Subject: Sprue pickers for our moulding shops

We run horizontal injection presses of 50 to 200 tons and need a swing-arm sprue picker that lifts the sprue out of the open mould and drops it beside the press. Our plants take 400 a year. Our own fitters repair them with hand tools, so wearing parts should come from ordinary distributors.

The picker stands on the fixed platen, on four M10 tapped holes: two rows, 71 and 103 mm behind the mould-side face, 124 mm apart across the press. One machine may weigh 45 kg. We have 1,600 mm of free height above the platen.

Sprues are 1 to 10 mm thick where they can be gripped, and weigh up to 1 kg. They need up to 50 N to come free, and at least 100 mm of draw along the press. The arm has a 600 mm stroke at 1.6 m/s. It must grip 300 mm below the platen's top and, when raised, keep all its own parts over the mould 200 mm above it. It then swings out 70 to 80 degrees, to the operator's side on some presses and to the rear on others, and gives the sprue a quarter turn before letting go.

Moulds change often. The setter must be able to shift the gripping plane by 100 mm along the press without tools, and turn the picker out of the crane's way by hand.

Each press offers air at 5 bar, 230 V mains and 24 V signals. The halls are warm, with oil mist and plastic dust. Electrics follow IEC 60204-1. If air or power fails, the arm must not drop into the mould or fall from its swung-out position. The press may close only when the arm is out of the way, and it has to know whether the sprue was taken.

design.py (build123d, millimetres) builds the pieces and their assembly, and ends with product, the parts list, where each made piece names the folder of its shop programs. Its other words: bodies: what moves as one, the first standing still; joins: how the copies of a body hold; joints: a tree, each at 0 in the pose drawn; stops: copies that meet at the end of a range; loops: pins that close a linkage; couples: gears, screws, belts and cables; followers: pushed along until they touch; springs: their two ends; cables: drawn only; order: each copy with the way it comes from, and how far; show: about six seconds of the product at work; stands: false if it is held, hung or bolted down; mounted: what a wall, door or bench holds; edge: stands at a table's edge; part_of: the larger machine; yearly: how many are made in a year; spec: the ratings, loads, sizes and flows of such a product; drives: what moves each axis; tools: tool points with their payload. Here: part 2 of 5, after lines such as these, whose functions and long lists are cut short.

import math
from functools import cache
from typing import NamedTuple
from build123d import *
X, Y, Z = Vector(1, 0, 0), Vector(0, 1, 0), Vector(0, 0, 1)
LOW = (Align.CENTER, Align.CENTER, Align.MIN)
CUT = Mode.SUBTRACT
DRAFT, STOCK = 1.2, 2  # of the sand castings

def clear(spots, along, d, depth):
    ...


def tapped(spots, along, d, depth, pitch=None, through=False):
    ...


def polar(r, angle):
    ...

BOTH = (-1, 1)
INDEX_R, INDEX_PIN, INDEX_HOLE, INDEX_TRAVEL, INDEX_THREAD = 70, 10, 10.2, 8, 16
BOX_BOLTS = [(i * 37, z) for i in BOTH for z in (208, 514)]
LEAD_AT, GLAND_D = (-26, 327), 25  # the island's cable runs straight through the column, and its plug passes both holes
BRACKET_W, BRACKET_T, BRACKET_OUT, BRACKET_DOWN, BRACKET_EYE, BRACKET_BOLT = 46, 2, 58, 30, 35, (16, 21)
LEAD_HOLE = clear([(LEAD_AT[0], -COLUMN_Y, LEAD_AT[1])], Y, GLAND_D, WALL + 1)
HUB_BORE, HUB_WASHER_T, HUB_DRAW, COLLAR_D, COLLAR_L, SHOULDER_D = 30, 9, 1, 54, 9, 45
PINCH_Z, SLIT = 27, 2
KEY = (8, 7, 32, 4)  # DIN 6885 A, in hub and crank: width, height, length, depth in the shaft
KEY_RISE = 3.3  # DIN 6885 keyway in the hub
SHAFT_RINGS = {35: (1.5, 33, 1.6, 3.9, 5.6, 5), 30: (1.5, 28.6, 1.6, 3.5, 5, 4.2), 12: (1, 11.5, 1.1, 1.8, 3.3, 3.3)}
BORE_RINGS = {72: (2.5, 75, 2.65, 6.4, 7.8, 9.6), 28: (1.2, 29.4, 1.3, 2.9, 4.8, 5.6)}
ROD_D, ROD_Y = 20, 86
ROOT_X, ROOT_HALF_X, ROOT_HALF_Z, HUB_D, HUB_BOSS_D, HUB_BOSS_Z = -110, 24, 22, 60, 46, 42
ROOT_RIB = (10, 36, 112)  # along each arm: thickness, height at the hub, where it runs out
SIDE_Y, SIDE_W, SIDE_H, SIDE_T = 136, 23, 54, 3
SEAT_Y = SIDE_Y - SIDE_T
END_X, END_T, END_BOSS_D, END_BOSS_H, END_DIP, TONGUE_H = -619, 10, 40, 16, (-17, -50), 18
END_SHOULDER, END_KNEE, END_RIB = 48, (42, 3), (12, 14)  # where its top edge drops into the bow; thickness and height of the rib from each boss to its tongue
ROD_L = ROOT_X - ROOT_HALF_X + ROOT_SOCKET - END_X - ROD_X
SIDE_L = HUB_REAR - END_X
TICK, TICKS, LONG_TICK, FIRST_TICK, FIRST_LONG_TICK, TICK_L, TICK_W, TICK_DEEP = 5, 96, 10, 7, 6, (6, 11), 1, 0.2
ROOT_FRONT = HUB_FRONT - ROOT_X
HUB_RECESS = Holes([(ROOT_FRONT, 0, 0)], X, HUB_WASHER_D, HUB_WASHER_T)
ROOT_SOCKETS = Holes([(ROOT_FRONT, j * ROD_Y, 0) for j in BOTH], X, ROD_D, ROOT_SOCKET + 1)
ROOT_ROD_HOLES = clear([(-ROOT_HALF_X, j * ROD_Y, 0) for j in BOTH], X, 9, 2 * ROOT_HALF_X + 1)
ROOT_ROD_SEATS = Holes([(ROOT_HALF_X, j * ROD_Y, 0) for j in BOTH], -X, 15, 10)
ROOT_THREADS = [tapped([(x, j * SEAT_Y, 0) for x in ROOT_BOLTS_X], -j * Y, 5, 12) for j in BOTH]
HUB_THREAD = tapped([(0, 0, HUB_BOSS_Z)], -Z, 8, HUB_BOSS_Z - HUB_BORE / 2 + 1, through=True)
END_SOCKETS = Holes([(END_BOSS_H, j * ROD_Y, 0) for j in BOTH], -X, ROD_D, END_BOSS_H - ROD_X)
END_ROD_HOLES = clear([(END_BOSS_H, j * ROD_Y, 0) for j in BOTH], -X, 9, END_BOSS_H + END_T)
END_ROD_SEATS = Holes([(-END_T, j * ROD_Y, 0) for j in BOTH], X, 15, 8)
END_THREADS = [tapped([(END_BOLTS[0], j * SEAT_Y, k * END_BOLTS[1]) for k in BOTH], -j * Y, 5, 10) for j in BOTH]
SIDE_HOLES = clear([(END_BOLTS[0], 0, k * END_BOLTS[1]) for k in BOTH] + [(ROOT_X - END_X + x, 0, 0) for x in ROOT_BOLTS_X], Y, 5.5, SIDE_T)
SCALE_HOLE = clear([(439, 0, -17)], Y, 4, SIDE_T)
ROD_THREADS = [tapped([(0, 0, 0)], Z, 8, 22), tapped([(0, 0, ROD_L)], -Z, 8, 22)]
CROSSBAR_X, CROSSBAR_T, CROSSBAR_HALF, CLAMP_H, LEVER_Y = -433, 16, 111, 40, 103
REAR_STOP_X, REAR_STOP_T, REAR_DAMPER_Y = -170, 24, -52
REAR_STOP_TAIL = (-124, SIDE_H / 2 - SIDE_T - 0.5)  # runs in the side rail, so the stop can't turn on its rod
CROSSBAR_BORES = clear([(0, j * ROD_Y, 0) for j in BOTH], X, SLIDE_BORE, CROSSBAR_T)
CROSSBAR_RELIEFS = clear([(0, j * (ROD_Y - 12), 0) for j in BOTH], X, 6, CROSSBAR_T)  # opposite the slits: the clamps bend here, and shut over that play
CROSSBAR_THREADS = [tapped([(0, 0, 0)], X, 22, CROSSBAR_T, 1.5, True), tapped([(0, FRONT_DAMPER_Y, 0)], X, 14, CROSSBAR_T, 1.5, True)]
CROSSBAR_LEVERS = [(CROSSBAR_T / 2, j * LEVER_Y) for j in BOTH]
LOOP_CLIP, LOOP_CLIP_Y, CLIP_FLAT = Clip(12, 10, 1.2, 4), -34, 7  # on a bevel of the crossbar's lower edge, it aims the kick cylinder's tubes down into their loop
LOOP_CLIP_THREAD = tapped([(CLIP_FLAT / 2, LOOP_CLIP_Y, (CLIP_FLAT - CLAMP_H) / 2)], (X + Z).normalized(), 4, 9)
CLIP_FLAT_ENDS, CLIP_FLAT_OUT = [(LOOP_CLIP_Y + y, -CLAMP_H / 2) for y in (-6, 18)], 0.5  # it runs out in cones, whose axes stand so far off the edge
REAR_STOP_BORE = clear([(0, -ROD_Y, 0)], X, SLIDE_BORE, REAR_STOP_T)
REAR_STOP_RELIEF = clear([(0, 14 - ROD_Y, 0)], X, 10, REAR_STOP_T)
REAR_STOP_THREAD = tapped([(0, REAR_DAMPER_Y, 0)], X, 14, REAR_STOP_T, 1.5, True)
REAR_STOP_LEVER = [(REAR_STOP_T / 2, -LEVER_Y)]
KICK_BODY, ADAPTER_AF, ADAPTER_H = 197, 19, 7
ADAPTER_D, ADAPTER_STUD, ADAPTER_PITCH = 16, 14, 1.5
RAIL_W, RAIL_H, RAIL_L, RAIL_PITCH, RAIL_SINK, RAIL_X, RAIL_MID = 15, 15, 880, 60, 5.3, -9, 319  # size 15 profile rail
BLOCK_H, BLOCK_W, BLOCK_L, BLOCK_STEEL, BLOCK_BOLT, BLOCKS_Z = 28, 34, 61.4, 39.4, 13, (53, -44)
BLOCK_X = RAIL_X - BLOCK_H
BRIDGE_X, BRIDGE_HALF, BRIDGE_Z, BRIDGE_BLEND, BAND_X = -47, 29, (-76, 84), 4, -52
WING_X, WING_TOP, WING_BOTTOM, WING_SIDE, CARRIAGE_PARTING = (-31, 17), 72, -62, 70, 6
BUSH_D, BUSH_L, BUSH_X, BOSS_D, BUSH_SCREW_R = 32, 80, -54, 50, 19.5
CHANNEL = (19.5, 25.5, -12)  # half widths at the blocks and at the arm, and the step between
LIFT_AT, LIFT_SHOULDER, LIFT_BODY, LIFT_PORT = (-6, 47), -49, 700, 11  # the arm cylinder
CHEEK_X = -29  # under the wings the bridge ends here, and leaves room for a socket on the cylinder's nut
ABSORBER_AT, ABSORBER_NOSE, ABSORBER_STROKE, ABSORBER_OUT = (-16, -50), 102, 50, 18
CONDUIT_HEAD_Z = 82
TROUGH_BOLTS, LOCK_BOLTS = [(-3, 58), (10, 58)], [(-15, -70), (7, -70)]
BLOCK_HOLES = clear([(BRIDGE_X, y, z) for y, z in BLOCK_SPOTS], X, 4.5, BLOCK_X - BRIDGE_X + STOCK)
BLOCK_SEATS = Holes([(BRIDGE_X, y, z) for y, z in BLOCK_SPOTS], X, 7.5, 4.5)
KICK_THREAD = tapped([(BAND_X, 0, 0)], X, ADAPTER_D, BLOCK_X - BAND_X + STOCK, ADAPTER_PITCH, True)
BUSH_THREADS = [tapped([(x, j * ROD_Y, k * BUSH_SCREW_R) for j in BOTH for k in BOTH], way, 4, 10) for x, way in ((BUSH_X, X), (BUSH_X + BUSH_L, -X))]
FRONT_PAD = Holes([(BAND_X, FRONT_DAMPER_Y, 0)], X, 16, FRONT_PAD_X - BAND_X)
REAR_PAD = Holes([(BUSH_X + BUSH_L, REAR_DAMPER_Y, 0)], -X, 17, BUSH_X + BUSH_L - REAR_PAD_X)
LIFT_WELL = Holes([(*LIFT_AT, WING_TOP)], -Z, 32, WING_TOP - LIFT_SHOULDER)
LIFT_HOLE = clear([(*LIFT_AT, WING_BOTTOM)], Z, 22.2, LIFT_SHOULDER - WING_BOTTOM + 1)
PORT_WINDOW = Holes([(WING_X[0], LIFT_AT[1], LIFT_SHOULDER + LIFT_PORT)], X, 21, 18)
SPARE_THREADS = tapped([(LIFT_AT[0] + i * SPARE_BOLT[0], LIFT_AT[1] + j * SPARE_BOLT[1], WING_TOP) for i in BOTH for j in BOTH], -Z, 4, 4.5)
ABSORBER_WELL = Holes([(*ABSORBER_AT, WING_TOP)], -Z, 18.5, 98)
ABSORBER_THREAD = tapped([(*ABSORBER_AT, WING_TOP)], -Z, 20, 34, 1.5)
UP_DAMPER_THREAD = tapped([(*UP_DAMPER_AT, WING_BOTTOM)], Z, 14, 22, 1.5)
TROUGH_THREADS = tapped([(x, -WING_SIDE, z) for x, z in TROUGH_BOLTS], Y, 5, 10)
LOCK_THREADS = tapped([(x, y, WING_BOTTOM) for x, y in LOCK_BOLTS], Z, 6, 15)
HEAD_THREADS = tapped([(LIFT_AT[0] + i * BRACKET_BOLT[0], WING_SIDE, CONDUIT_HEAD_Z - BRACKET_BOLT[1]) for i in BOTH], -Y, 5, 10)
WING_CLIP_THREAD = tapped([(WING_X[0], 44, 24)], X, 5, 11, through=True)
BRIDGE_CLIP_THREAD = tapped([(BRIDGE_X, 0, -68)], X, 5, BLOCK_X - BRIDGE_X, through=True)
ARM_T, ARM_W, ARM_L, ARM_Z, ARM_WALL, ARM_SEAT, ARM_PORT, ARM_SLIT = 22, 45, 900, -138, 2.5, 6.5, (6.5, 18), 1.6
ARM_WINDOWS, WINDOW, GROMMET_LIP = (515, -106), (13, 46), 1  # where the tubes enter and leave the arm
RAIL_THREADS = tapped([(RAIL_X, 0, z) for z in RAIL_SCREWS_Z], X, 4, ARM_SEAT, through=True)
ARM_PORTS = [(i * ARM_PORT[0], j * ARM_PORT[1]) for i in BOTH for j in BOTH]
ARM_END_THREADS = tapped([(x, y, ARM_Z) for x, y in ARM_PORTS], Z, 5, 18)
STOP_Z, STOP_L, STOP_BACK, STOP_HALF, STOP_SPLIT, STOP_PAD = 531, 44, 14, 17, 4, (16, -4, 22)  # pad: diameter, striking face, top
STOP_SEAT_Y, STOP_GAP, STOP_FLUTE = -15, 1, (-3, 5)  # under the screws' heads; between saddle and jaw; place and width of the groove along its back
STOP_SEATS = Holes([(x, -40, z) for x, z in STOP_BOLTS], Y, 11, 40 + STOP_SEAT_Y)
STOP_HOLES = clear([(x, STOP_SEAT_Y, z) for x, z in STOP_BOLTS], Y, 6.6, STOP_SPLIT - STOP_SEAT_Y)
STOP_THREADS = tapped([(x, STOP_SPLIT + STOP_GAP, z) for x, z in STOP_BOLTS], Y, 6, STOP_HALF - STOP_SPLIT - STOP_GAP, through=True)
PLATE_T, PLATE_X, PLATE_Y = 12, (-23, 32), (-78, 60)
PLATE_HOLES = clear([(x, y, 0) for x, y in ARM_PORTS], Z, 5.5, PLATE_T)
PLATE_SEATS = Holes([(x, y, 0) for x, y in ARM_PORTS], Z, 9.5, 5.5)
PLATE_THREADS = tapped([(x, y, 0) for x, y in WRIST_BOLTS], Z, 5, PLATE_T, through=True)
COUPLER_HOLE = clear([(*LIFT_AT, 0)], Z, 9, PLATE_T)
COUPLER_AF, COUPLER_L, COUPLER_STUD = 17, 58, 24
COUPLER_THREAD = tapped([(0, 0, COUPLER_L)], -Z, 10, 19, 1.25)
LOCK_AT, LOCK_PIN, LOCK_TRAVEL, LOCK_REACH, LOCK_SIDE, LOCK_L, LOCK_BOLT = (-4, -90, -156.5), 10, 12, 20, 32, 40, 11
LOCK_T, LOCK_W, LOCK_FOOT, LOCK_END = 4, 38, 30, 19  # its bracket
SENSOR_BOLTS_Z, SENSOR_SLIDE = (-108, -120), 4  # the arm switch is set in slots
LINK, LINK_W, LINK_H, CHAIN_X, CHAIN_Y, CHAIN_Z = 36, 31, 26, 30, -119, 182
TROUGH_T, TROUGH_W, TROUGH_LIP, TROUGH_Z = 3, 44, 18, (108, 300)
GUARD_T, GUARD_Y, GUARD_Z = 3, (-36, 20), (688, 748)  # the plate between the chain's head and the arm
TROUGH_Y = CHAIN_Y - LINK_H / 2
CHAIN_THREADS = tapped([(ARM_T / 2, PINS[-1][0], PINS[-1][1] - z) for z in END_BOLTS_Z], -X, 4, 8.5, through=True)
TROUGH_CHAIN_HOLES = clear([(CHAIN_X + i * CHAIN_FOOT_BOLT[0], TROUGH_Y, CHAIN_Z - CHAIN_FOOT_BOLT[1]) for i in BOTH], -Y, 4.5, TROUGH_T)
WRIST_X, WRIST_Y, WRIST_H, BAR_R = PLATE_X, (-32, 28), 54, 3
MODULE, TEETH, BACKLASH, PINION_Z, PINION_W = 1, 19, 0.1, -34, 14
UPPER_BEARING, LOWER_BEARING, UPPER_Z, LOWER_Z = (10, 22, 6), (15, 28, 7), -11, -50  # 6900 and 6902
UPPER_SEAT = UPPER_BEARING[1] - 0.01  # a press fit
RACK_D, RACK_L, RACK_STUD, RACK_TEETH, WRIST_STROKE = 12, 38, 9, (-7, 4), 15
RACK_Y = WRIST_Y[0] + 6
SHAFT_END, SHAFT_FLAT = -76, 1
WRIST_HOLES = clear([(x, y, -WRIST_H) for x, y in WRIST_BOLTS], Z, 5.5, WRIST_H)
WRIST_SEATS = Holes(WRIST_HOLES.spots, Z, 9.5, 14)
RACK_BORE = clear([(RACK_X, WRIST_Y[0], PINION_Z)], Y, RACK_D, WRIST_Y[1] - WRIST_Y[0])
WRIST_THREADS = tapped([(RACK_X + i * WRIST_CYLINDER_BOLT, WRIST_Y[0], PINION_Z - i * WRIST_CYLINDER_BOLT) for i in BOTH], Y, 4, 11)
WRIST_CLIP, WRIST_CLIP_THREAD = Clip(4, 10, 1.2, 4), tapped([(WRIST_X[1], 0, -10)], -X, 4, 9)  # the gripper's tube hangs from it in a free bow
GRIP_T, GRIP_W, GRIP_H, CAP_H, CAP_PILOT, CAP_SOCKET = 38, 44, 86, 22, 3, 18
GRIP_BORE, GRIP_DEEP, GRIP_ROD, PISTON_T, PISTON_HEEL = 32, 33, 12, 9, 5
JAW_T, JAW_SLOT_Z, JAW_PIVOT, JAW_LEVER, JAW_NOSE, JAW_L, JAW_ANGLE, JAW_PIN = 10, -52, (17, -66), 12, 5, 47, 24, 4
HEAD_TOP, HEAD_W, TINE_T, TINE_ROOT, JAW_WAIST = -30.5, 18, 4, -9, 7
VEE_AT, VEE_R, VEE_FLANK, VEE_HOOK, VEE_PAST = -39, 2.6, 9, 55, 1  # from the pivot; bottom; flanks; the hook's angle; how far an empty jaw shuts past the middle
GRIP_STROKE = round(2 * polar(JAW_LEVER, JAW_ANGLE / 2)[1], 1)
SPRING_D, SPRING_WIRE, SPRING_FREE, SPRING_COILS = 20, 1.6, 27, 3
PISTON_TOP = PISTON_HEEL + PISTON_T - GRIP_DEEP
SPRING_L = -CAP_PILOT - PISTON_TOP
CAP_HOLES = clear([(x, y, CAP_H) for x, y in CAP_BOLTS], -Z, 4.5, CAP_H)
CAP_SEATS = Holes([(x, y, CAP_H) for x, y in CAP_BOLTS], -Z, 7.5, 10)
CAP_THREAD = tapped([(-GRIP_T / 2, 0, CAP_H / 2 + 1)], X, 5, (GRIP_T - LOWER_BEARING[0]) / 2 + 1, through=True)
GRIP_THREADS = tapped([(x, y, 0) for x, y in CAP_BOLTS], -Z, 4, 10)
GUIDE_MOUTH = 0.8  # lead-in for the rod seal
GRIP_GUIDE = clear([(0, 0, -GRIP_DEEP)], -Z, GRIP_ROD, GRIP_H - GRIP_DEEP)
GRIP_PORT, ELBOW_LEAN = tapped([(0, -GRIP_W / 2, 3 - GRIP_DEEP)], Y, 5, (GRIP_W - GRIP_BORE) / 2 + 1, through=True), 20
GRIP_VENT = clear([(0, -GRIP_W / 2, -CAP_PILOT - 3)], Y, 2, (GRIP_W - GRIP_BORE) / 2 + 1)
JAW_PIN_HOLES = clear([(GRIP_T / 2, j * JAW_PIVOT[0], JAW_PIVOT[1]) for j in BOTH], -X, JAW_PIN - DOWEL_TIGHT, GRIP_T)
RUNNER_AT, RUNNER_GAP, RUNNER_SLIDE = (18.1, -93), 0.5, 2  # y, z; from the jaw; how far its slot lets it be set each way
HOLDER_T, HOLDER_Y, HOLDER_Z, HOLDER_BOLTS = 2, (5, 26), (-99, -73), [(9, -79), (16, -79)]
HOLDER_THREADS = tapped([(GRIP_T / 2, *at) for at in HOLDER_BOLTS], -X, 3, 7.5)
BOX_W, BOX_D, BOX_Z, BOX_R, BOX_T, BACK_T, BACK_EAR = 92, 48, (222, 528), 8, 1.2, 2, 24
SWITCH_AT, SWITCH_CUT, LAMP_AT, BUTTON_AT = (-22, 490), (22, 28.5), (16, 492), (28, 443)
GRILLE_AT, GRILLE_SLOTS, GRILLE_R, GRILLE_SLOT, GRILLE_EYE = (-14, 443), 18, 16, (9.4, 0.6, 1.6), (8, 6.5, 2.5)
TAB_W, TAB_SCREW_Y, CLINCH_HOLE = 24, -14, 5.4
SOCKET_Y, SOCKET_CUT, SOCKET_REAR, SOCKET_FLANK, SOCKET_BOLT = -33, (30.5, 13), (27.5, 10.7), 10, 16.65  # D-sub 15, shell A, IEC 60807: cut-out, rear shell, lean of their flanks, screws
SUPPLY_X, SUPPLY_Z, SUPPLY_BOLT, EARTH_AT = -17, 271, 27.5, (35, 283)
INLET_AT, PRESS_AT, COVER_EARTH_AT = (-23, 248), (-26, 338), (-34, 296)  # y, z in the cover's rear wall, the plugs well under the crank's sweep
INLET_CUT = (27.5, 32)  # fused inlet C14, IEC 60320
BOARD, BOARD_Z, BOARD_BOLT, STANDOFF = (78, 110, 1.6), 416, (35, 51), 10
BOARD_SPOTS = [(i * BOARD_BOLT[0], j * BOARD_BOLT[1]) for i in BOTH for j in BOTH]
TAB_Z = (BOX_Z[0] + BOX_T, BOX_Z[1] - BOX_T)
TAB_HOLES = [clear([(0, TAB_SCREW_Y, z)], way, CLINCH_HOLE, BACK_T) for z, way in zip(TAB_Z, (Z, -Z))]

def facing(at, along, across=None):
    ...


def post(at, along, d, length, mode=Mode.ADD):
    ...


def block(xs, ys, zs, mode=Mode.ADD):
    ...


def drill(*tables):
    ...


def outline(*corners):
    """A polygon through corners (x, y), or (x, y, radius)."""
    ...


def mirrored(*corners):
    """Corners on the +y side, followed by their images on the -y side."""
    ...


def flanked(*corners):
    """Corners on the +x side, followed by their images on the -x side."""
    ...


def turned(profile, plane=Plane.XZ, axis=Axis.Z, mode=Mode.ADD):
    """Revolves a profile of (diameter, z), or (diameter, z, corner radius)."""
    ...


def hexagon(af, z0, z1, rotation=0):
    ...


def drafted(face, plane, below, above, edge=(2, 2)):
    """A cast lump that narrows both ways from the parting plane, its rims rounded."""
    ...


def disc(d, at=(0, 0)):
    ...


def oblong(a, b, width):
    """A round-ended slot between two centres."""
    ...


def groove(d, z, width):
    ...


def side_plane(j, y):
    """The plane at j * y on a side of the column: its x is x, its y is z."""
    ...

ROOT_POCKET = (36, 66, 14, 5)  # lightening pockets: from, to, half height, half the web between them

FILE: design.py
@cache
def root_casting():
    """Parted across the swing axis, through the middle of the hub screw's boss."""
    half, top = ROOT_HALF_X + STOCK, HUB_BOSS_Z + STOCK
    with BuildSketch() as plan:
        RectangleRounded(2 * (SEAT_Y + STOCK), 2 * ROOT_HALF_Z, 3)
        Circle(HUB_D / 2)
        fillet([v for v in plan.vertices() if abs(v.X) < HUB_D / 2 and abs(abs(v.Y) - ROOT_HALF_Z) < 0.1], 8)
    y0, y1, z, web = ROOT_POCKET
    with BuildPart() as pocket:
        extrude(Plane.YZ.offset(-half) * outline((y0, -z, 6), (y1, -z, 6), (y1, z, 6), (y0, z, 6)), half - web, taper=3)
        fillet(pocket.faces().sort_by(Axis.X)[-1].edges(), 3)
    with BuildPart() as casting:
        add(drafted(plan.sketch.face(), Plane.YZ, half + 1, half, (0, 0)))
        post((0, 0, 0), Z, HUB_BOSS_D, top + 1)
        extrude(Plane.XZ * outline(*flanked((0, top + 0.6), (half, top), (half, top + 2), (0, top + 2))), HUB_D, both=True, mode=CUT)
        fillet(casting.edges().filter_by(GeomType.BSPLINE).filter_by(lambda e: abs(math.hypot((e @ 0.5).X, (e @ 0.5).Y) - HUB_BOSS_D / 2) < 0.1), 3)
        thick, high, end = ROOT_RIB
        add(drafted(outline(*flanked((end, ROOT_HALF_Z - 8), (end, ROOT_HALF_Z - 1), (HUB_BOSS_D / 2 - 3, high))), Plane.YZ, thick / 2, thick / 2))
        for turn in (Rot(0, 0, 0), Rot(180, 0, 0)):
            add(turn * Pos(-1, 0, 0) * pocket.part, mode=CUT)
            add(turn * Rot(0, 180, 0) * pocket.part, mode=CUT)
    return casting.part


def make_frame_root():
    with BuildPart() as root:
        add(root_casting())
        block((ROOT_FRONT, ROOT_HALF_X), (-SEAT_Y, SEAT_Y), (-HUB_D, HUB_BOSS_Z), Mode.INTERSECT)
        post((ROOT_FRONT, 0, 0), X, HUB_BORE, HUB_D, CUT)
        with Locations(facing((ROOT_HALF_X - 1, 0, 0), X)):
            Cone(HUB_BORE / 2, HUB_BORE / 2 + 1, 1, align=LOW, mode=CUT)
        block((ROOT_FRONT, ROOT_HALF_X), (-KEY[0] / 2, KEY[0] / 2), (0, -HUB_BORE / 2 - KEY_RISE), CUT)
        drill(HUB_RECESS, ROOT_SOCKETS, ROOT_ROD_HOLES, ROOT_ROD_SEATS, *ROOT_THREADS, HUB_THREAD)
    return root.part


TONGUE_Y, TONGUE_HALF, END_PARTING = 114, 21, -3


@cache
def end_plate_casting():
    """Bowed in the middle, so that the kick cylinder passes over it; origin on the face that meets the side rails."""
    top, low = END_DIP
    parting = Plane.YZ.offset(END_PARTING)
    with BuildPart() as casting:
        add(drafted(outline(*flanked((26, low, 30), (62, -SIDE_H / 2, 20), (SIDE_Y + 1, -SIDE_H / 2, 5), (SIDE_Y + 1, SIDE_H / 2, 5), (END_SHOULDER, SIDE_H / 2, 5), (*END_KNEE, 20), (24, top, 20))), parting, END_T - 3, 3, (3, 0)))
        for j in BOTH:
            add(drafted(disc(END_BOSS_D, (j * ROD_Y, 0)), parting, 1, END_BOSS_H + 3, (0, 2)))
            add(drafted(outline((j * TONGUE_Y, -TONGUE_HALF, 3), (j * (SEAT_Y + STOCK), -TONGUE_HALF, 3), (j * (SEAT_Y + STOCK), TONGUE_HALF, 3), (j * TONGUE_Y, TONGUE_HALF, 3)), parting, 1, TONGUE_H + 3, (0, 1)))
        fillet(casting.edges().filter_by(GeomType.CIRCLE).filter_by(lambda e: e.is_closed and abs(e.center().X) < 0.1), 2)
        thick, high = END_RIB
        rib = outline(*mirrored((high, thick / 2 - 0.5, 2), (0, thick / 2, 2), (0, thick), (-1, thick)))
        for j in BOTH:
            extrude(side_plane(j, ROD_Y) * rib, TONGUE_Y + 2 - ROD_Y, dir=j * Y)
    return casting.part


def make_end_plate():
    with BuildPart() as plate:
        add(end_plate_casting())
        for j in BOTH:
            block((0, TONGUE_H + 1), (j * SEAT_Y, j * (SIDE_Y + 5)), (-SIDE_H, SIDE_H), CUT)
        drill(END_SOCKETS, END_ROD_HOLES, END_ROD_SEATS, *END_THREADS)
    return plate.part


def make_kick_rod():
    with BuildPart() as rod:
        Cylinder(ROD_D / 2, ROD_L, align=LOW)
        chamfer(rod.edges().filter_by(GeomType.CIRCLE), 1)
        drill(*ROD_THREADS)
    return rod.part


def side_section():
    half = SIDE_H / 2
    return outline(*mirrored((0, half, 3), (SIDE_W, half, 1), (SIDE_W, half - SIDE_T, 1), (SIDE_T, half - SIDE_T, 1)))


def make_side_rail():
    with BuildPart() as rail:
        extrude(Plane.YZ * side_section(), SIDE_L)
        drill(SIDE_HOLES)
    return rail.part


def tick_end(k):
    return SIDE_W - TICK_L[k % LONG_TICK == FIRST_LONG_TICK]


def make_scale_rail():
    with BuildPart() as rail:
        add(make_side_rail())
        with BuildSketch(Plane.XY.offset(SIDE_H / 2)):
            for k in range(TICKS):
                SlotCenterPoint((FIRST_TICK + k * TICK, SIDE_W), (FIRST_TICK + k * TICK, tick_end(k)), TICK_W)
        extrude(amount=-TICK_DEEP, mode=CUT)
        drill(SCALE_HOLE)
    return rail.part


def lever_holes(spots):
    """Clearance above the slit, M6 below it."""
    return clear([(x, y, CLAMP_H / 2) for x, y in spots], -Z, 6.6, CLAMP_H / 2), tapped([(x, y, 0) for x, y in spots], -Z, 6, CLAMP_H / 2, through=True)


def crossbar_face():
    return outline(*flanked((CROSSBAR_HALF, -CLAMP_H / 2, 2), (CROSSBAR_HALF, CLAMP_H / 2, 2)))


def make_crossbar():
    with BuildPart() as bar:
        extrude(Plane.YZ * crossbar_face(), CROSSBAR_T)
        for j in BOTH:
            block((0, CROSSBAR_T), (j * ROD_Y, j * CROSSBAR_HALF), (-SLIT / 2, SLIT / 2), CUT)
        extrude(Plane.YZ * Pos(0, -CLIP_FLAT_OUT) * oblong(*CLIP_FLAT_ENDS, 2 * (CLIP_FLAT + CLIP_FLAT_OUT)), CLIP_FLAT + CLIP_FLAT_OUT / 2, taper=45, mode=CUT)
        drill(CROSSBAR_BORES, CROSSBAR_RELIEFS, *CROSSBAR_THREADS, *lever_holes(CROSSBAR_LEVERS), LOOP_CLIP_THREAD)
    return bar.part


def rear_stop_face():
    end, half = REAR_STOP_TAIL
    return outline(*mirrored((REAR_DAMPER_Y + 13, 13, 6), (10 - ROD_Y, CLAMP_H / 2, 10), (end + 12, CLAMP_H / 2, 10), (end + 5, half, 2), (end, half, 2)))


def make_rear_stop():
    with BuildPart() as stop:
        extrude(Plane.YZ * rear_stop_face(), REAR_STOP_T)
        block((0, REAR_STOP_T), (-ROD_Y, REAR_STOP_TAIL[0]), (-SLIT / 2, SLIT / 2), CUT)
        drill(REAR_STOP_BORE, REAR_STOP_RELIEF, REAR_STOP_THREAD, *lever_holes(REAR_STOP_LEVER))
    return stop.part


ADAPTER_THREAD = tapped([(0, 0, ADAPTER_H)], -Z, 8, ADAPTER_H + ADAPTER_STUD, through=True)
ADAPTER_SHANK, ADAPTER_RELIEF = [(ADAPTER_D - 2, -ADAPTER_STUD), (ADAPTER_D, 1 - ADAPTER_STUD), (ADAPTER_D, 0)], (13.7, -3, 3)


def make_kick_adapter():
    with BuildPart() as adapter:
        turned([(0, -ADAPTER_STUD), *ADAPTER_SHANK, (0, 0)])
        groove(*ADAPTER_RELIEF)
        hexagon(ADAPTER_AF, 0, ADAPTER_H)
        drill(ADAPTER_THREAD)
    return adapter.part


# ================================================================ carriage
@cache
def carriage_casting():
    """The outer shape as cast, parted across the rods."""
    parting = Plane.YZ.offset(CARRIAGE_PARTING)
    front = lambda x: CARRIAGE_PARTING - x
    rear = WING_X[1] - CARRIAGE_PARTING
    top, low, side = WING_TOP + STOCK, WING_BOTTOM - STOCK, WING_SIDE + STOCK
    wings = outline((-80, low, 6), (side - 4, low, 8), (side, -30, 10), (ROD_Y, -15), (ROD_Y, 15), (side, 30, 10), (side, top, 5), (-side, top, 5), (-side, 30, 10), (-ROD_Y, 15), (-ROD_Y, -15), (-80, -32, 10))
    with BuildPart() as casting:
        add(drafted(wings, parting, front(WING_X[0]), rear, (3, 2)))
        add(drafted(outline(*flanked((BRIDGE_HALF + 1, BRIDGE_Z[0] - 1, 5), (BRIDGE_HALF + 1, BRIDGE_Z[1] + 1, 5))), parting, front(BRIDGE_X), rear - 1, (3, 1)))
        add(drafted(oblong((12 - BRIDGE_HALF, 0), (BRIDGE_HALF - 12, 0), 24), parting, front(BAND_X - STOCK), 1, (2, 0)))
        for j in BOTH:
            add(drafted(disc(BOSS_D + 2, (j * ROD_Y, 0)), parting, front(BUSH_X - STOCK), BUSH_X + BUSH_L + STOCK - CARRIAGE_PARTING, (0, 0)))
        roots = lambda: casting.edges().filter_by_position(Axis.X, WING_X[0] - 0.1, WING_X[0] + 0.1)
        fillet(roots().filter_by(GeomType.LINE).filter_by_position(Axis.Y, -BRIDGE_HALF - 1, BRIDGE_HALF + 1).filter_by(Axis.Z), BRIDGE_BLEND)
        fillet(roots().filter_by(GeomType.CIRCLE).filter_by(lambda e: abs(e.radius - BOSS_D / 2) < 1), 3)
    return casting.part


def channel_section(back):
    """The cored way for blocks and arm, open toward the column."""
    narrow, wide, step = CHANNEL
    return outline(*mirrored((back, wide), (step, wide, 2), (step - 4, narrow, 2), (BLOCK_X + STOCK, narrow, 2)))


BLOCK_SEAT, SIDE_PAD_Z = BLOCK_W + 0.6, 48


def make_carriage():
    with BuildPart() as carriage:
        add(carriage_casting())
        extrude(channel_section(40), 100, both=True, mode=CUT)
        block((BLOCK_X, 0), (-BLOCK_SEAT / 2, BLOCK_SEAT / 2), (-100, 100), CUT)
        block((BAND_X - 5, BAND_X), (-40, 40), (-20, 20), CUT)
        block((BUSH_X, BUSH_X + BUSH_L), (-120, 120), (-100, 100), Mode.INTERSECT)
        for j in BOTH:
            post((BUSH_X, j * ROD_Y, 0), X, BUSH_D, BUSH_L, CUT)
            block((BRIDGE_X, 30), (j * (BRIDGE_HALF + 1), j * 90), (WING_TOP, WING_TOP + 8), CUT)
            block((BRIDGE_X, 30), (j * (BRIDGE_HALF + 1), j * 90), (WING_BOTTOM, WING_BOTTOM - 8), CUT)
            block((WING_X[0] - 1, 30), (j * WING_SIDE, j * (WING_SIDE + 5)), (SIDE_PAD_Z, CONDUIT_HEAD_Z), CUT)
        block((CHEEK_X, 30), (-BRIDGE_HALF - 2, BRIDGE_HALF + 2), (WING_BOTTOM, BRIDGE_Z[0] - 5), CUT)
        drill(BLOCK_HOLES, BLOCK_SEATS, KICK_THREAD, *BUSH_THREADS, FRONT_PAD, REAR_PAD, LIFT_WELL, LIFT_HOLE, PORT_WINDOW)
        drill(ABSORBER_WELL, ABSORBER_THREAD, UP_DAMPER_THREAD, TROUGH_THREADS, LOCK_THREADS, HEAD_THREADS, SPARE_THREADS, WING_CLIP_THREAD, BRIDGE_CLIP_THREAD)
    return carriage.part


def angle_section(a, b, t):
    """An angle bent at one thickness, its heel at the origin, its legs a along x and b along y."""
    p, q = math.copysign(t, a), math.copysign(t, b)
    return outline((0, 0, 2 * t), (a, 0), (a, q), (p, q, t), (p, b), (0, b))


CONDUIT_THREAD = 32  # M32 x 1.5 conduit fitting


def make_conduit_bracket():
    with BuildPart() as bracket:
        extrude(Plane.YZ * angle_section(BRACKET_OUT, -BRACKET_DOWN, BRACKET_T), BRACKET_W / 2, both=True)
        fillet(bracket.edges().filter_by(Axis.Z).group_by(Axis.Y)[-1] + bracket.edges().filter_by(Axis.Y).group_by(Axis.Z)[0], 3)
        drill(clear([(0, BRACKET_EYE, 0)], -Z, CONDUIT_THREAD + 0.5, BRACKET_T), clear([(i * BRACKET_BOLT[0], 0, -BRACKET_BOLT[1]) for i in BOTH], Y, 5.5, BRACKET_T))
    return bracket.part


LOCK_DOWN = WING_BOTTOM - LOCK_AT[2] + LOCK_END
LOCK_SPOTS = [(i * LOCK_BOLT, i * LOCK_BOLT) for i in BOTH]
# in the bracket's hanging leg: x, z below the carriage, diameter
LOCK_LEG_HOLES = [(0, LOCK_AT[2] - WING_BOTTOM, LOCK_PIN + 1), *((x, LOCK_AT[2] - WING_BOTTOM + z, 4.5) for x, z in LOCK_SPOTS)]
LOCK_FOOT_HOLES = [(x - LOCK_AT[0], y - LOCK_AT[1]) for x, y in LOCK_BOLTS]


def switch_slots():
    return [oblong(*((0, z - WING_BOTTOM + k * SENSOR_SLIDE / 2) for k in BOTH), 3.4) for z in SENSOR_BOLTS_Z]


def make_lock_bracket():
    with BuildPart() as bracket:
        extrude(Plane.YZ * angle_section(LOCK_FOOT, -LOCK_DOWN, LOCK_T), LOCK_W / 2, both=True)
        fillet(bracket.edges().filter_by(Axis.Z).group_by(Axis.Y)[-1] + bracket.edges().filter_by(Axis.Y).group_by(Axis.Z)[0], 3)
        drill(clear([(x, y, 0) for x, y in LOCK_FOOT_HOLES], -Z, 6.6, LOCK_T), *(clear([(x, 0, z)], Y, d, LOCK_T) for x, z, d in LOCK_LEG_HOLES))
        extrude([Plane.XZ * slot for slot in switch_slots()], LOCK_T, dir=Y, mode=CUT)
    return bracket.part


TROUGH_STRAP, TROUGH_EAR = TROUGH_W - 4 * TROUGH_T - 4, (-26, 50, 67)  # the strap's width; its ear's end in x, and its edges in z

def make_trough():
    t, half, heel, top = TROUGH_T, TROUGH_W / 2, TROUGH_Y - TROUGH_T, WING_TOP + TROUGH_T
    with BuildPart() as trough:
        extrude(Plane((CHAIN_X, heel, TROUGH_Z[0])) * outline(*flanked((half, 0, 2 * t), (half, TROUGH_LIP), (half - t, TROUGH_LIP), (half - t, t, t))), TROUGH_Z[1] - TROUGH_Z[0])
        extrude(Plane((CHAIN_X, heel, WING_TOP), x_dir=Y, z_dir=X) * angle_section(30, TROUGH_Z[0] - WING_TOP, t), TROUGH_STRAP / 2, both=True)
        extrude(Plane((CHAIN_X, -WING_SIDE, top), x_dir=Y, z_dir=X) * angle_section(heel + 30 + WING_SIDE, TROUGH_EAR[1] - top, t), TROUGH_STRAP / 2, both=True)
        block((TROUGH_EAR[0], CHAIN_X), (-WING_SIDE - t, -WING_SIDE), TROUGH_EAR[1:])
        drill(clear(TROUGH_THREADS.spots, -Y, 5.5, t), TROUGH_CHAIN_HOLES)
    return trough.part


# ================================================================ arm
def arm_section():
    x, y, seat, back, rib = ARM_T / 2, ARM_W / 2, RAIL_X + ARM_SEAT, ARM_T / 2 - ARM_WALL, WINDOW[0] / 2 + GROMMET_LIP + 0.5
    with BuildSketch() as section:
        add(outline(*mirrored((x, y, 3), (2, y, 0.5), (1, y - 0.8, 0.5), (-1, y - 0.8, 0.5), (-2, y, 0.5), (-x, y, 3), (-x, 14, 1), (RAIL_X, 12, 1))))
        add(outline(*mirrored((back, rib, 0.5), (4.5, rib, 1), (2.5, 13.5, 1), (2.5, y - ARM_WALL, 1), (seat, y - ARM_WALL, 1))), mode=CUT)
        with Locations(*ARM_PORTS):
            Circle(ARM_END_THREADS.core / 2, mode=CUT)
        with Locations(*[(x, math.copysign(ARM_W / 2, y)) for x, y in ARM_PORTS]):
            Rectangle(ARM_SLIT, ARM_W - 2 * ARM_PORT[1], mode=CUT)
    return section.sketch.face()


def window_face(rim=0):
    half = (WINDOW[1] - WINDOW[0]) / 2
    return oblong((0, -half), (0, half), WINDOW[0] + 2 * rim)


def arm_windows():
    return [Pos(ARM_T / 2, 0, z) * (Plane.YZ * window_face()) for z in ARM_WINDOWS]


def make_arm():
    with BuildPart() as arm:
        extrude(Plane.XY.offset(ARM_Z) * arm_section(), ARM_L)
        extrude(arm_windows(), -ARM_WALL - 0.5, mode=CUT)
        drill(RAIL_THREADS, ARM_END_THREADS, CHAIN_THREADS)
    return arm.part


def guard_face():
    """Across the arm and along it; below, it is no wider than the arm, and dips into the carriage."""
    (y0, y1), (z0, z1) = GUARD_Y, GUARD_Z
    with BuildSketch() as face:
        add(outline((y1, z1, 3), (y0, z1, 3), (y0, z0, 3), (-ARM_W / 2, z0), (-ARM_W / 2, z0 - 8, 3), (y1, z0 - 8, 3)))
        with Locations(*[at[1:] for at in CHAIN_THREADS.spots]):
            Circle(4.5 / 2, mode=CUT)
    return face.sketch.face()


def make_chain_guard():
    with BuildPart() as guard:
        extrude(Plane.YZ * guard_face(), GUARD_T, dir=X)
    return guard.part


def rail_flank(play=0):
    """Up one flank of the rail, as (height, half width)."""
    w, n = RAIL_W / 2 + play, 5.5 + play
    return [(0.45 * RAIL_H, w), (0.58 * RAIL_H, n), (0.68 * RAIL_H, n), (0.8 * RAIL_H, w), (0.95 * RAIL_H + play, w), (RAIL_H + play, w - 0.75)]


def stop_nose(side):
    """The lip that bites into the rail's waist, from its edge to the rail's top."""
    flank = rail_flank()
    return [(-5.5, side * (RAIL_W / 2 + 0.6)), (-flank[0][0], side * (RAIL_W / 2 + 0.1)), (-flank[1][0], side * flank[1][1]), (-flank[2][0], side * flank[2][1]), (-flank[3][0], side * flank[3][1]), (-RAIL_H - 0.3, side * (RAIL_W / 2 + 0.6), 0.6)]


STOP_PAD_AT = (ABSORBER_AT[0] - RAIL_X, ABSORBER_AT[1])
STOP_TOP = -RAIL_H - STOP_BACK


@cache
def arm_stop_casting():
    """Origin under the rail; a horn reaches from the saddle over to the shock absorber."""
    d, z0, z1 = STOP_PAD
    horn = [(-STOP_HALF + 3, -16.5, 8.5, 17), (-26, -16, 7, 12), (-38, -13, 6, 7), (STOP_PAD_AT[1], STOP_PAD_AT[0], 5, 3.5)]  # y, middle in x, half depth, half height
    with BuildPart() as casting:
        extrude(outline(*stop_nose(-1), (-RAIL_H - 0.3, STOP_SPLIT), (STOP_TOP, STOP_SPLIT, 1), (STOP_TOP, -STOP_HALF, 4), (-5.5, -STOP_HALF, 2)), STOP_L / 2, both=True)
        loft([Plane.XZ.offset(-y) * outline(*mirrored((x + a, b, 3), (x - a, b, 3))) for y, x, a, b in horn])
        with Locations((*STOP_PAD_AT, z0)):
            Cylinder(d / 2, z1 - z0, align=LOW)
        fillet(casting.edges().filter_by(GeomType.CIRCLE).filter_by_position(Axis.Z, z1 - 0.1, z1 + 0.1), 1.5)
        post((STOP_TOP, STOP_FLUTE[0], -STOP_L / 2), Z, STOP_FLUTE[1], STOP_L, CUT)
    return casting.part


def make_arm_stop():
    with BuildPart() as stop:
        add(arm_stop_casting())
        drill(STOP_SEATS, STOP_HOLES)
    return stop.part


@cache
def stop_jaw_casting():
    """Its heel rests on the saddle, and the screws draw its lip into the rail."""
    with BuildPart() as casting:
        extrude(outline(*stop_nose(1), (-RAIL_H - 0.3, STOP_SPLIT + STOP_GAP), (STOP_TOP + 3, STOP_SPLIT + STOP_GAP), (STOP_TOP + 2.5, STOP_SPLIT), (STOP_TOP, STOP_SPLIT), (STOP_TOP, STOP_HALF, 1), (-5.5, STOP_HALF, 2)), STOP_L / 2 - 3, both=True)
    return casting.part


def make_stop_jaw():
    with BuildPart() as jaw:
        add(stop_jaw_casting())
        drill(STOP_THREADS)
    return jaw.part


def foot_plate_face():
    (x0, x1), (y0, y1) = PLATE_X, PLATE_Y
    return outline((x0, y0, 3), (LOCK_AT[0] + 21, y0, 3), (x1, WRIST_Y[0], 5), (x1, WRIST_Y[1], 5), (LIFT_AT[0] + 12, y1, 8), (LIFT_AT[0] - 12, y1, 8), (x0, WRIST_Y[1], 5))


def make_foot_plate():
    with BuildPart() as plate:
        extrude(foot_plate_face(), PLATE_T)
        drill(PLATE_HOLES, PLATE_SEATS, PLATE_THREADS, COUPLER_HOLE)
    return plate.part


COUPLER_SHANK, COUPLER_RELIEF = [(6, -COUPLER_STUD), (8, 1 - COUPLER_STUD), (8, 0)], (6.2, -3, 3)


def make_rod_coupler():
    with BuildPart() as coupler:
        turned([(0, -COUPLER_STUD), *COUPLER_SHANK, (0, 0)])
        groove(*COUPLER_RELIEF)
        hexagon(COUPLER_AF, 0, COUPLER_L)
        drill(COUPLER_THREAD)
    return coupler.part


# ================================================================ wrist and gripper
PINION_ROOM, WRIST_RING = MODULE * (TEETH + 4), BORE_RINGS[LOWER_BEARING[1]]
WRIST_GROOVE = LOWER_Z - WRIST_RING[2]
# the stepped bore, from below: diameter and where it ends
WRIST_BORES = [(LOWER_BEARING[1], LOWER_Z + LOWER_BEARING[2]), (PINION_ROOM, UPPER_Z - 1), (UPPER_SEAT, UPPER_Z + UPPER_BEARING[2]), (18, UPPER_Z + UPPER_BEARING[2] + 2)]


def wrist_face():
    return outline(*((x, y, BAR_R) for x, y in ((WRIST_X[0], WRIST_Y[0]), (WRIST_X[1], WRIST_Y[0]), (WRIST_X[1], WRIST_Y[1]), (WRIST_X[0], WRIST_Y[1]))))


def make_wrist_housing():
    with BuildPart() as housing:
        extrude(wrist_face(), -WRIST_H)
        for d, z in WRIST_BORES:
            post((0, 0, -WRIST_H), Z, d, z + WRIST_H, CUT)
        post((0, 0, WRIST_GROOVE), Z, WRIST_RING[1], WRIST_RING[2], CUT)
        turned([(0, -WRIST_H), (LOWER_BEARING[1] + 1, -WRIST_H), (LOWER_BEARING[1], 0.5 - WRIST_H), (0, 0.5 - WRIST_H)], mode=CUT)
        drill(WRIST_HOLES, WRIST_SEATS, RACK_BORE, WRIST_THREADS, WRIST_CLIP_THREAD)
    return housing.part


def tooth_gaps():
    """Involute gaps, 20 degrees; a tooth points along x."""
    pitch, pressure = MODULE * TEETH / 2, math.radians(20)
    base, involute = pitch * math.cos(pressure), lambda a: math.tan(a) - a
    half = lambda r: math.degrees((math.pi * MODULE / 2 + BACKLASH) / (2 * pitch) - involute(pressure) + involute(math.acos(min(base / r, 1))))
    radii = [base, pitch, pitch + 1.25 * MODULE]
    with BuildSketch() as gap:
        with BuildLine():
            flanks = [ThreePointArc(*[polar(r, j * half(r)) for r in radii]) for j in BOTH]
            Polyline(flanks[0] @ 0, *[polar(pitch - 1.25 * MODULE, j * half(base)) for j in BOTH], flanks[1] @ 0)
            Line(flanks[0] @ 1, flanks[1] @ 1)
        make_face()
    return [gap.sketch.face().rotate(Axis.Z, (k + 0.5) * 360 / TEETH) for k in range(TEETH)]


PINION = (PINION_Z - PINION_W / 2, PINION_Z + PINION_W / 2)
WRIST_JOURNALS, WRIST_NOSE = [LOWER_BEARING[0] + 0.005, UPPER_BEARING[0] + 0.005], LOWER_BEARING[0] - 0.02  # k5, and a slip fit in the gripper's cap
WRIST_SHAFT = [
    (14, SHAFT_END), (WRIST_NOSE, SHAFT_END + 0.5), (WRIST_NOSE, LOWER_Z - 1), (WRIST_JOURNALS[0], LOWER_Z - 0.5), (WRIST_JOURNALS[0], LOWER_Z + LOWER_BEARING[2]), (16.4, LOWER_Z + LOWER_BEARING[2]), (16.4, PINION[0]),
    (MODULE * (TEETH + 2), PINION[0]), (MODULE * (TEETH + 2), PINION[1]), (12.5, PINION[1]), (12.5, UPPER_Z), (WRIST_JOURNALS[1], UPPER_Z), (WRIST_JOURNALS[1], UPPER_Z + UPPER_BEARING[2]), (9, UPPER_Z + UPPER_BEARING[2] + 0.5),
]
FLAT_Z = (SHAFT_END + 3, SHAFT_END + 13)


def make_wrist_shaft():
    with BuildPart() as shaft:
        turned([(0, SHAFT_END), *WRIST_SHAFT, (0, WRIST_SHAFT[-1][1])])
        extrude([Plane.XY.offset(PINION[0]) * gap for gap in tooth_gaps()], PINION_W, dir=Z, mode=CUT)
        block((-10, SHAFT_FLAT - LOWER_BEARING[0] / 2), (-10, 10), FLAT_Z, CUT)
    return shaft.part


RACK_GAPS = [k * math.pi * MODULE - RACK_Y for k in range(RACK_TEETH[0], RACK_TEETH[1] + 1)]
RACK = [(4, -RACK_STUD), (5, 0.5 - RACK_STUD), (5, 0), (RACK_D - 1.04, 0), (RACK_D - 0.04, 0.5), (RACK_D - 0.04, RACK_L - 0.5), (RACK_D - 1.04, RACK_L)]
RACK_RELIEF = (3.8, -2, 2)


def make_wrist_rack():
    """Along its own z, the teeth toward -x; the last gap runs out of its end, so that it rolls in past the pinion."""
    line, lean, half = MODULE - RACK_D / 2, math.tan(math.radians(20)), math.pi * MODULE / 4
    with BuildPart() as rack:
        turned([(0, -RACK_STUD), *RACK, (0, RACK_L)])
        groove(*RACK_RELIEF)
        gaps = [Plane.XZ * outline(*((line + depth, z + j * (half - depth * lean)) for depth, j in ((-2, -1), (1.25 * MODULE, -1), (1.25 * MODULE, 1), (-2, 1)))) for z in RACK_GAPS]
        extrude(gaps, RACK_D, both=True, mode=CUT)
    return rack.part


def gripper_face():
    return outline(*mirrored((GRIP_T / 2, GRIP_W / 2, BAR_R), (-GRIP_T / 2, GRIP_W / 2, BAR_R)))


def make_gripper_cap():
    with BuildPart() as cap:
        extrude(gripper_face(), CAP_H)
        post((0, 0, 0), -Z, GRIP_BORE - 0.1, CAP_PILOT)
        post((0, 0, CAP_H), -Z, LOWER_BEARING[0], CAP_SOCKET, CUT)
        drill(CAP_HOLES, CAP_SEATS, CAP_THREAD)
    return cap.part


JAW_SLOT = JAW_T + 0.1


def make_gripper_body():
    with BuildPart() as body:
        extrude(gripper_face(), -GRIP_H)
        turned([(0, 0), (GRIP_BORE + 2, 0), (GRIP_BORE, -1), (GRIP_BORE, -GRIP_DEEP), (GRIP_ROD + 2 * GUIDE_MOUTH, -GRIP_DEEP), (GRIP_ROD, -GRIP_DEEP - GUIDE_MOUTH), (0, -GRIP_DEEP - GUIDE_MOUTH)], mode=CUT)
        block((-JAW_SLOT / 2, JAW_SLOT / 2), (-GRIP_W, GRIP_W), (JAW_SLOT_Z, -GRIP_H), CUT)
        drill(GRIP_THREADS, GRIP_GUIDE, GRIP_PORT, GRIP_VENT, JAW_PIN_HOLES, HOLDER_THREADS)
    return body.part


NOSE_Z = JAW_PIVOT[1] - GRIP_STROKE / 2
PISTON_END = NOSE_Z - JAW_NOSE / 2 - 3
POST_TOP = -CAP_PILOT - GRIP_STROKE
PISTON = [(GRIP_ROD - 1.05, PISTON_END), (GRIP_ROD - 0.05, PISTON_END + 0.5), (GRIP_ROD - 0.05, -GRIP_DEEP), (18, -GRIP_DEEP), (18, PISTON_TOP - PISTON_T), (GRIP_BORE - 1.1, PISTON_TOP - PISTON_T), (GRIP_BORE - 0.1, PISTON_TOP - PISTON_T + 0.5), (GRIP_BORE - 0.1, PISTON_TOP), (16, PISTON_TOP), (16, POST_TOP - 1), (14, POST_TOP)]
PISTON_SEAL_Z, ROD_SEAL_Z = PISTON_TOP - PISTON_T / 2, -GRIP_DEEP - 12
# the neck that takes the jaws' noses, and the grooves of O-rings 9 x 1.5 and 28 x 2, squeezed 14%
PISTON_GROOVES = [(4.6, NOSE_Z - JAW_NOSE / 2 - 0.05, JAW_NOSE + 0.1), (9.5, ROD_SEAL_Z - 1, 2), (GRIP_BORE - 3.4, PISTON_SEAL_Z - 1.35, 2.7)]


def make_gripper_piston():
    with BuildPart() as piston:
        turned([(0, PISTON_END), *PISTON, (0, POST_TOP)])
        for sizes in PISTON_GROOVES:
            groove(*sizes)
    return piston.part


def jaw_face():
    """Shut on nothing, about its pivot, the sprue toward -x."""
    nose, apex = Vector(polar(JAW_LEVER, 180 - JAW_ANGLE / 2)), Vector(VEE_R * (math.sqrt(2) - 1) - JAW_PIVOT[0] - VEE_PAST, VEE_AT)
    hook, lip = (apex + Vector(polar(VEE_FLANK, a - VEE_HOOK)) for a in (270, 180))
    with BuildSketch() as face:
        add(outline(
            (5, 5, 4.5), (-3, 5, 2), (nose.X, nose.Y + 1.6), (nose.X, nose.Y - 1.6), (-6, -2, VEE_R), (-JAW_WAIST, HEAD_TOP, VEE_R), (lip.X, HEAD_TOP, 0.4), (lip.X, lip.Y), (apex.X, apex.Y, VEE_R),
            (hook.X, hook.Y), (hook.X, -JAW_L, 1), (-5, -JAW_L, 6), (0, HEAD_TOP - 2, 10), (0, HEAD_TOP + 9, 10), (5, -6, 10),
        ))
        with Locations(nose):
            Circle(JAW_NOSE / 2)
        fillet([v for v in face.vertices() if abs((Vector(v) - nose).length - JAW_NOSE / 2) < 0.01 and v.X > nose.X + 1], VEE_R)
    return face.sketch.face()


JAW_HOLE = clear([(0, 0, JAW_T / 2)], -Z, JAW_PIN + 0.05, JAW_T)
HEAD_SIDE = JAW_T / 2 - HEAD_W
TINE_GAP = (HEAD_SIDE + TINE_T, JAW_T / 2 - TINE_T)


def make_jaw():
    """Its head stands out on one side, so that a pair grips over 26 mm."""
    with BuildPart() as jaw:
        extrude(Plane.XY.offset(JAW_T / 2) * jaw_face(), HEAD_W, dir=-Z)
        block((-JAW_L, JAW_L), (HEAD_TOP, JAW_L), (HEAD_SIDE, -JAW_T / 2), CUT)
        block((-JAW_L, TINE_ROOT), (-JAW_L, HEAD_TOP), TINE_GAP, CUT)
        drill(JAW_HOLE)
    return jaw.part


def holder_face():
    (y0, y1), (z0, z1), (y, z) = HOLDER_Y, HOLDER_Z, RUNNER_AT
    with BuildSketch() as face:
        add(outline((y0, z1, 3), (y0, -GRIP_H, 3), (y - 6, z0, 3), (y1, z0, 3), (y1, -GRIP_H, 3), (GRIP_W / 2 - 1, z1, 3)))
        add(oblong((y - RUNNER_SLIDE, z), (y + RUNNER_SLIDE, z), 5.2), mode=CUT)
        with Locations(*HOLDER_BOLTS):
            Circle(3.4 / 2, mode=CUT)
    return face.sketch.face()


def make_switch_holder():
    with BuildPart() as holder:
        extrude(Plane.YZ * holder_face(), HOLDER_T, dir=X)
    return holder.part


def make_jaw_spring():
    with BuildPart() as spring:
        Cylinder(SPRING_D / 2, SPRING_L, align=LOW)
        Hole(SPRING_D / 2 - SPRING_WIRE)
    return spring.part


# ================================================================ control box
BACK_HALF, TAB_L, RELIEF = BOX_W / 2 - BOX_T - 0.3, 21, 2.5


def back_face():
    """The flat of the back plate between its two tabs, with the ears that stand out below the cover."""
    low, top, tab = TAB_Z[0] + 2 * BACK_T, TAB_Z[1] - 2 * BACK_T, TAB_W / 2
    with BuildSketch() as face:
        add(outline(*flanked((tab, low), (tab, low + 2), (tab + RELIEF, low + 2), (tab + RELIEF, BOX_Z[0] - BACK_EAR, 3), (BACK_HALF, BOX_Z[0] - BACK_EAR, 3), (BACK_HALF, top + 2, 2), (tab + RELIEF, top + 2), (tab + RELIEF, top - 2), (tab, top - 2), (tab, top))))
        for d, spots in ((6.6, BOX_BOLTS), (LEAD_HOLE.d, [LEAD_AT]), (3.4, [(SUPPLY_X, SUPPLY_Z + k * SUPPLY_BOLT) for k in BOTH]), (4.2, [(x, BOARD_Z + z) for x, z in BOARD_SPOTS]), (4, [EARTH_AT])):
            with Locations(*spots):
                Circle(d / 2, mode=CUT)
    return face.sketch.face()


def make_box_back():
    with BuildPart() as back:
        extrude(Plane.XZ * back_face(), BACK_T, dir=-Y)
        for z, way in zip(TAB_Z, (1, -1)):
            extrude(Plane((0, 0, z), x_dir=Y, z_dir=X) * angle_section(-TAB_L, way * (2 * BACK_T + 1), BACK_T), TAB_W / 2, both=True)
        drill(*TAB_HOLES)
    return back.part


def panel_cutouts():
    length, bow, width = GRILLE_SLOT
    with BuildSketch() as cutouts:
        with BuildLine(mode=Mode.PRIVATE):
            arc = SagittaArc((-length / 2, 0), (length / 2, 0), bow)
        with Locations(SWITCH_AT):
            Rectangle(*SWITCH_CUT)
        for at, d in ((LAMP_AT, 8.2), (BUTTON_AT, 12.2)):
            with Locations(at):
                Circle(d / 2)
        with Locations(GRILLE_AT):
            with PolarLocations(GRILLE_R, GRILLE_SLOTS):
                SlotArc(arc, width, rotation=-22)
            with PolarLocations(GRILLE_EYE[1], GRILLE_EYE[0]):
                Circle(GRILLE_EYE[2] / 2)
    return cutouts.sketch.faces()


def dee(width, height, r=2):
    """The outline of a D-sub shell."""
    lean = math.tan(math.radians(SOCKET_FLANK))
    return outline(*flanked((width / 2 - (height - r) * lean, -height / 2, r), (width / 2 + r * lean, height / 2, r)))


def socket_cutout():
    """Its screw holes open into it."""
    with BuildSketch() as cutout:
        add(dee(*SOCKET_CUT))
        SlotCenterToCenter(2 * SOCKET_BOLT, 3.2)
    return cutout.sketch


def wall_cutouts():
    """In the cover's rear wall, as y, z: for the mains inlet, the press's socket and the earth stud."""
    with BuildSketch() as cutouts:
        with Locations(INLET_AT):
            RectangleRounded(*INLET_CUT, 1)
        with Locations(PRESS_AT):
            add(socket_cutout(), rotation=90)
        add(disc(4, COVER_EARTH_AT))
    return cutouts.sketch.faces()


FLAP_ROOT, FLAP_GAP = BOX_W / 2 - BOX_R - 2, BOX_T + 0.5


def flap_face(socket):
    """An end of the cover, from where its bend runs out: x, y."""
    half, start = BOX_W / 2, 2 * BOX_T - BOX_D
    with BuildSketch() as face:
        add(outline(*flanked((FLAP_ROOT, start), (FLAP_ROOT, start + 0.5), (half - 3, start + 0.5, 4), (half, start + 6, 4), (half, -BACK_T - 0.2))))
        with Locations((0, TAB_SCREW_Y)):
            Circle(4.5 / 2, mode=CUT)
        if socket:
            with Locations((0, SOCKET_Y)):
                add(socket_cutout(), mode=CUT)
    return face.sketch.face()


def make_box_cover():
    half, t = BOX_W / 2, BOX_T
    with BuildPart() as cover:
        extrude(Plane.XY.offset(BOX_Z[0] + FLAP_GAP) * outline(*flanked((half, -BOX_D, BOX_R), (half, 0), (half - t, 0), (half - t, t - BOX_D, BOX_R - t))), BOX_Z[1] - BOX_Z[0] - 2 * FLAP_GAP)
        for z, way in zip(BOX_Z, (1, -1)):
            block((-FLAP_ROOT, FLAP_ROOT), (-BOX_D, t - BOX_D), (z, z + way * 2 * t), CUT)
            for i in BOTH:
                block((i * FLAP_ROOT, i * (half - BOX_R)), (-BOX_D, t - BOX_D), (z, z + way * 4), CUT)
            extrude(Plane((0, -BOX_D, z), x_dir=Y, z_dir=X) * angle_section(3 * t, way * 3 * t, t), FLAP_ROOT, both=True)
            extrude(Plane.XY.offset(z) * flap_face(way > 0), way * t, dir=Z)
        extrude([Plane.XZ.offset(BOX_D) * f for f in panel_cutouts()], t, dir=Y, mode=CUT)
        extrude([Plane.YZ.offset(half) * f for f in wall_cutouts()], t, dir=-X, mode=CUT)
    return cover.part


def make_relay_board():
    with BuildPart() as board:
        Box(*BOARD, align=LOW)
        with Locations(*BOARD_SPOTS):
            Hole(3.2 / 2)
    return board.part


# ================================================================ bought: fasteners and bearings
SOCKET_HEADS = {3: (5.5, 2.5), 4: (7, 3), 5: (8.5, 4), 6: (10, 5), 8: (13, 6), 10: (16, 8)}  # ISO 4762: head and key
BUTTON_HEADS = {3: (5.6, 2.4, 2), 4: (7.6, 2.2, 2.5), 5: (9.5, 2.75, 3)}  # ISO 7045 and ISO 7380: head, height, key


def key_socket(af, top, depth):
    with BuildSketch() as six:
        RegularPolygon(af / 2, 6, major_radius=False)
    extrude(Plane.XY.offset(top) * six.sketch, -depth, mode=CUT)


def shank(d, length):
    return [(0, -length), (0.85 * d, -length), (d, 0.075 * d - length), (d, 0)]


@cache
def socket_screw(d, length):
    head, key = SOCKET_HEADS[d]
    with BuildPart() as screw:
        turned([*shank(d, length), (head, 0), (head, 0.9 * d), (head - 0.2 * d, d), (0, d)])
        key_socket(key, d, 0.6 * d)
    return screw.part


@cache
def button_screw(d, length, flange=0):
    head, height, key = BUTTON_HEADS[d]
    with BuildPart() as screw:
        turned([*shank(d, length), (head, 0), (head, 0.3), (0.8 * head, 0.75 * height), (0.5 * head, height), (0, height)])
        if flange:
            post((0, 0, 0), Z, flange, 0.6)
        key_socket(key, height, 0.6 * height)
    return screw.part


def sunk_screw(d, length, head, key):
    with BuildPart() as screw:
        turned([*shank(d, length)[:3], (d, (d - head) / 2), (head, 0), (0, 0)])
        key_socket(key, 0, 0.4 * d)
    return screw.part


@cache
def set_screw(d, length, dog=0):
    with BuildPart() as screw:
        turned([*shank(d, length - bool(dog) * d / 2), (0, 0)])
        if dog:
            post((0, 0, 0), -Z, dog, length)
        key_socket(d / 2, 0, 0.6 * d)
    return screw.part


@cache
def hexagon_bolt(d, length, af, height):
    with BuildPart() as bolt:
        turned([*shank(d, length), (0, 0)])
        hexagon(af, 0, height)
    return bolt.part


@cache
def nut(d, af, height, collar=0):
    """With a collar, it has a nylon insert."""
    with BuildPart() as body:
        hexagon(af, 0, height)
        turned([(d, 0), (af, 0), (1.2 * af, 0.06 * af), (1.2 * af, height - 0.06 * af), (af, height), (d, height)], mode=Mode.INTERSECT)
        if collar:
            turned([(d, height), (0.94 * af, height), (0.8 * af, height + collar), (d, height + collar)])
    return body.part


@cache
def sleeve(bore, outside, length):
    with BuildPart() as body:
        Cylinder(outside / 2, length, align=LOW)
        if bore:
            Hole(bore / 2)
    return body.part


def race(bearing):
    return bearing[0] + 0.32 * (bearing[1] - bearing[0])


def inner_ring(bearing):
    return sleeve(bearing[0], race(bearing), bearing[2])


def outer_ring(bearing):
    return sleeve(race(bearing) + 0.2, bearing[1], bearing[2])


@cache
def circlip(seat, inside):
    thick, floor, _, width, lug, gap = (BORE_RINGS if inside else SHAFT_RINGS)[seat]
    way = -1 if inside else 1
    with BuildPart() as clip:
        with BuildSketch():
            Circle(max(floor, floor + 2 * way * width) / 2)
            with Locations(*[(floor / 2 + way * lug / 2, j * (gap + lug) / 2) for j in BOTH]):
                Circle(lug / 2)
                Circle(lug / 5, mode=CUT)
            if inside:
                Circle(floor / 2, mode=Mode.INTERSECT)
                with BuildSketch(mode=CUT):
                    Circle(floor / 2 - width)
                    with Locations(*[(floor / 2 - lug / 2, j * (gap + lug) / 2) for j in BOTH]):
                        Circle(lug / 2, mode=CUT)
            else:
                Circle(floor / 2, mode=CUT)
            Rectangle(floor, gap + 0.4, align=(Align.MIN, Align.CENTER), mode=CUT)
        extrude(amount=thick)
    return clip.part


@cache
def parallel_key(key):
    with BuildPart() as body:
        with BuildSketch():
            SlotOverall(key[2], key[0])
        extrude(amount=key[1])
    return body.part


def o_ring(bore, cord):
    with BuildPart() as ring:
        Torus((bore + cord) / 2, cord / 2)
    return ring.part


@cache
def grease_nipple():
    with BuildPart() as nipple:
        turned([*shank(6, 5.5), (6, 3), (4.6, 3), (4.6, 6), (6.5, 7, 0.5), (6.5, 8.5, 1), (3.5, 10.5), (0, 10.5)])
        hexagon(7, 0, 3)
    return nipple.part


# clamping levers by thread: stud, collar's diameter and height, hub's diameter and top, length, height of the tip
LEVERS = {6: (30, 13, 6, 18.5, 26, 63, 39), 10: (25, 16, 8, 22, 31, 78, 47)}


@cache
def lever_insert(d):
    stud, collar, seat = LEVERS[d][:3]
    with BuildPart() as insert:
        turned([*shank(d, stud), (collar, 0), (collar, seat + 8), (0, seat + 8)])
    return insert.part


@cache
def lever_handle(d):
    _, collar, seat, hub, top, length, tip = LEVERS[d]
    with BuildPart() as handle:
        turned([(0, seat), (hub, seat), (hub - 1, top, 3), (0, top)])
        loft([Plane.YZ.offset(x) * outline(*flanked((w / 2, z - h, 1.5), (w / 2, z, 2.5))) for x, w, z, h in ((2, 0.7 * hub, top - 1, 12), (length, 0.55 * hub, tip, 6))], ruled=True)
        post((0, 0, seat), Z, collar, 8, CUT)
    return handle.part


PLUNGER_THREAD, PLUNGER_NUT, PLUNGER_HEX, PLUNGER_GAP = 26, 8, 8, 0.5


def plunger_body():
    with BuildPart() as body:
        post((0, 0, 0), -Z, INDEX_THREAD, PLUNGER_THREAD)
        hexagon(19, 0, PLUNGER_HEX)
        Hole(INDEX_PIN / 2 + 0.03)
        post((0, 0, -20), Z, 13, INDEX_TRAVEL + 3, CUT)
    return body.part
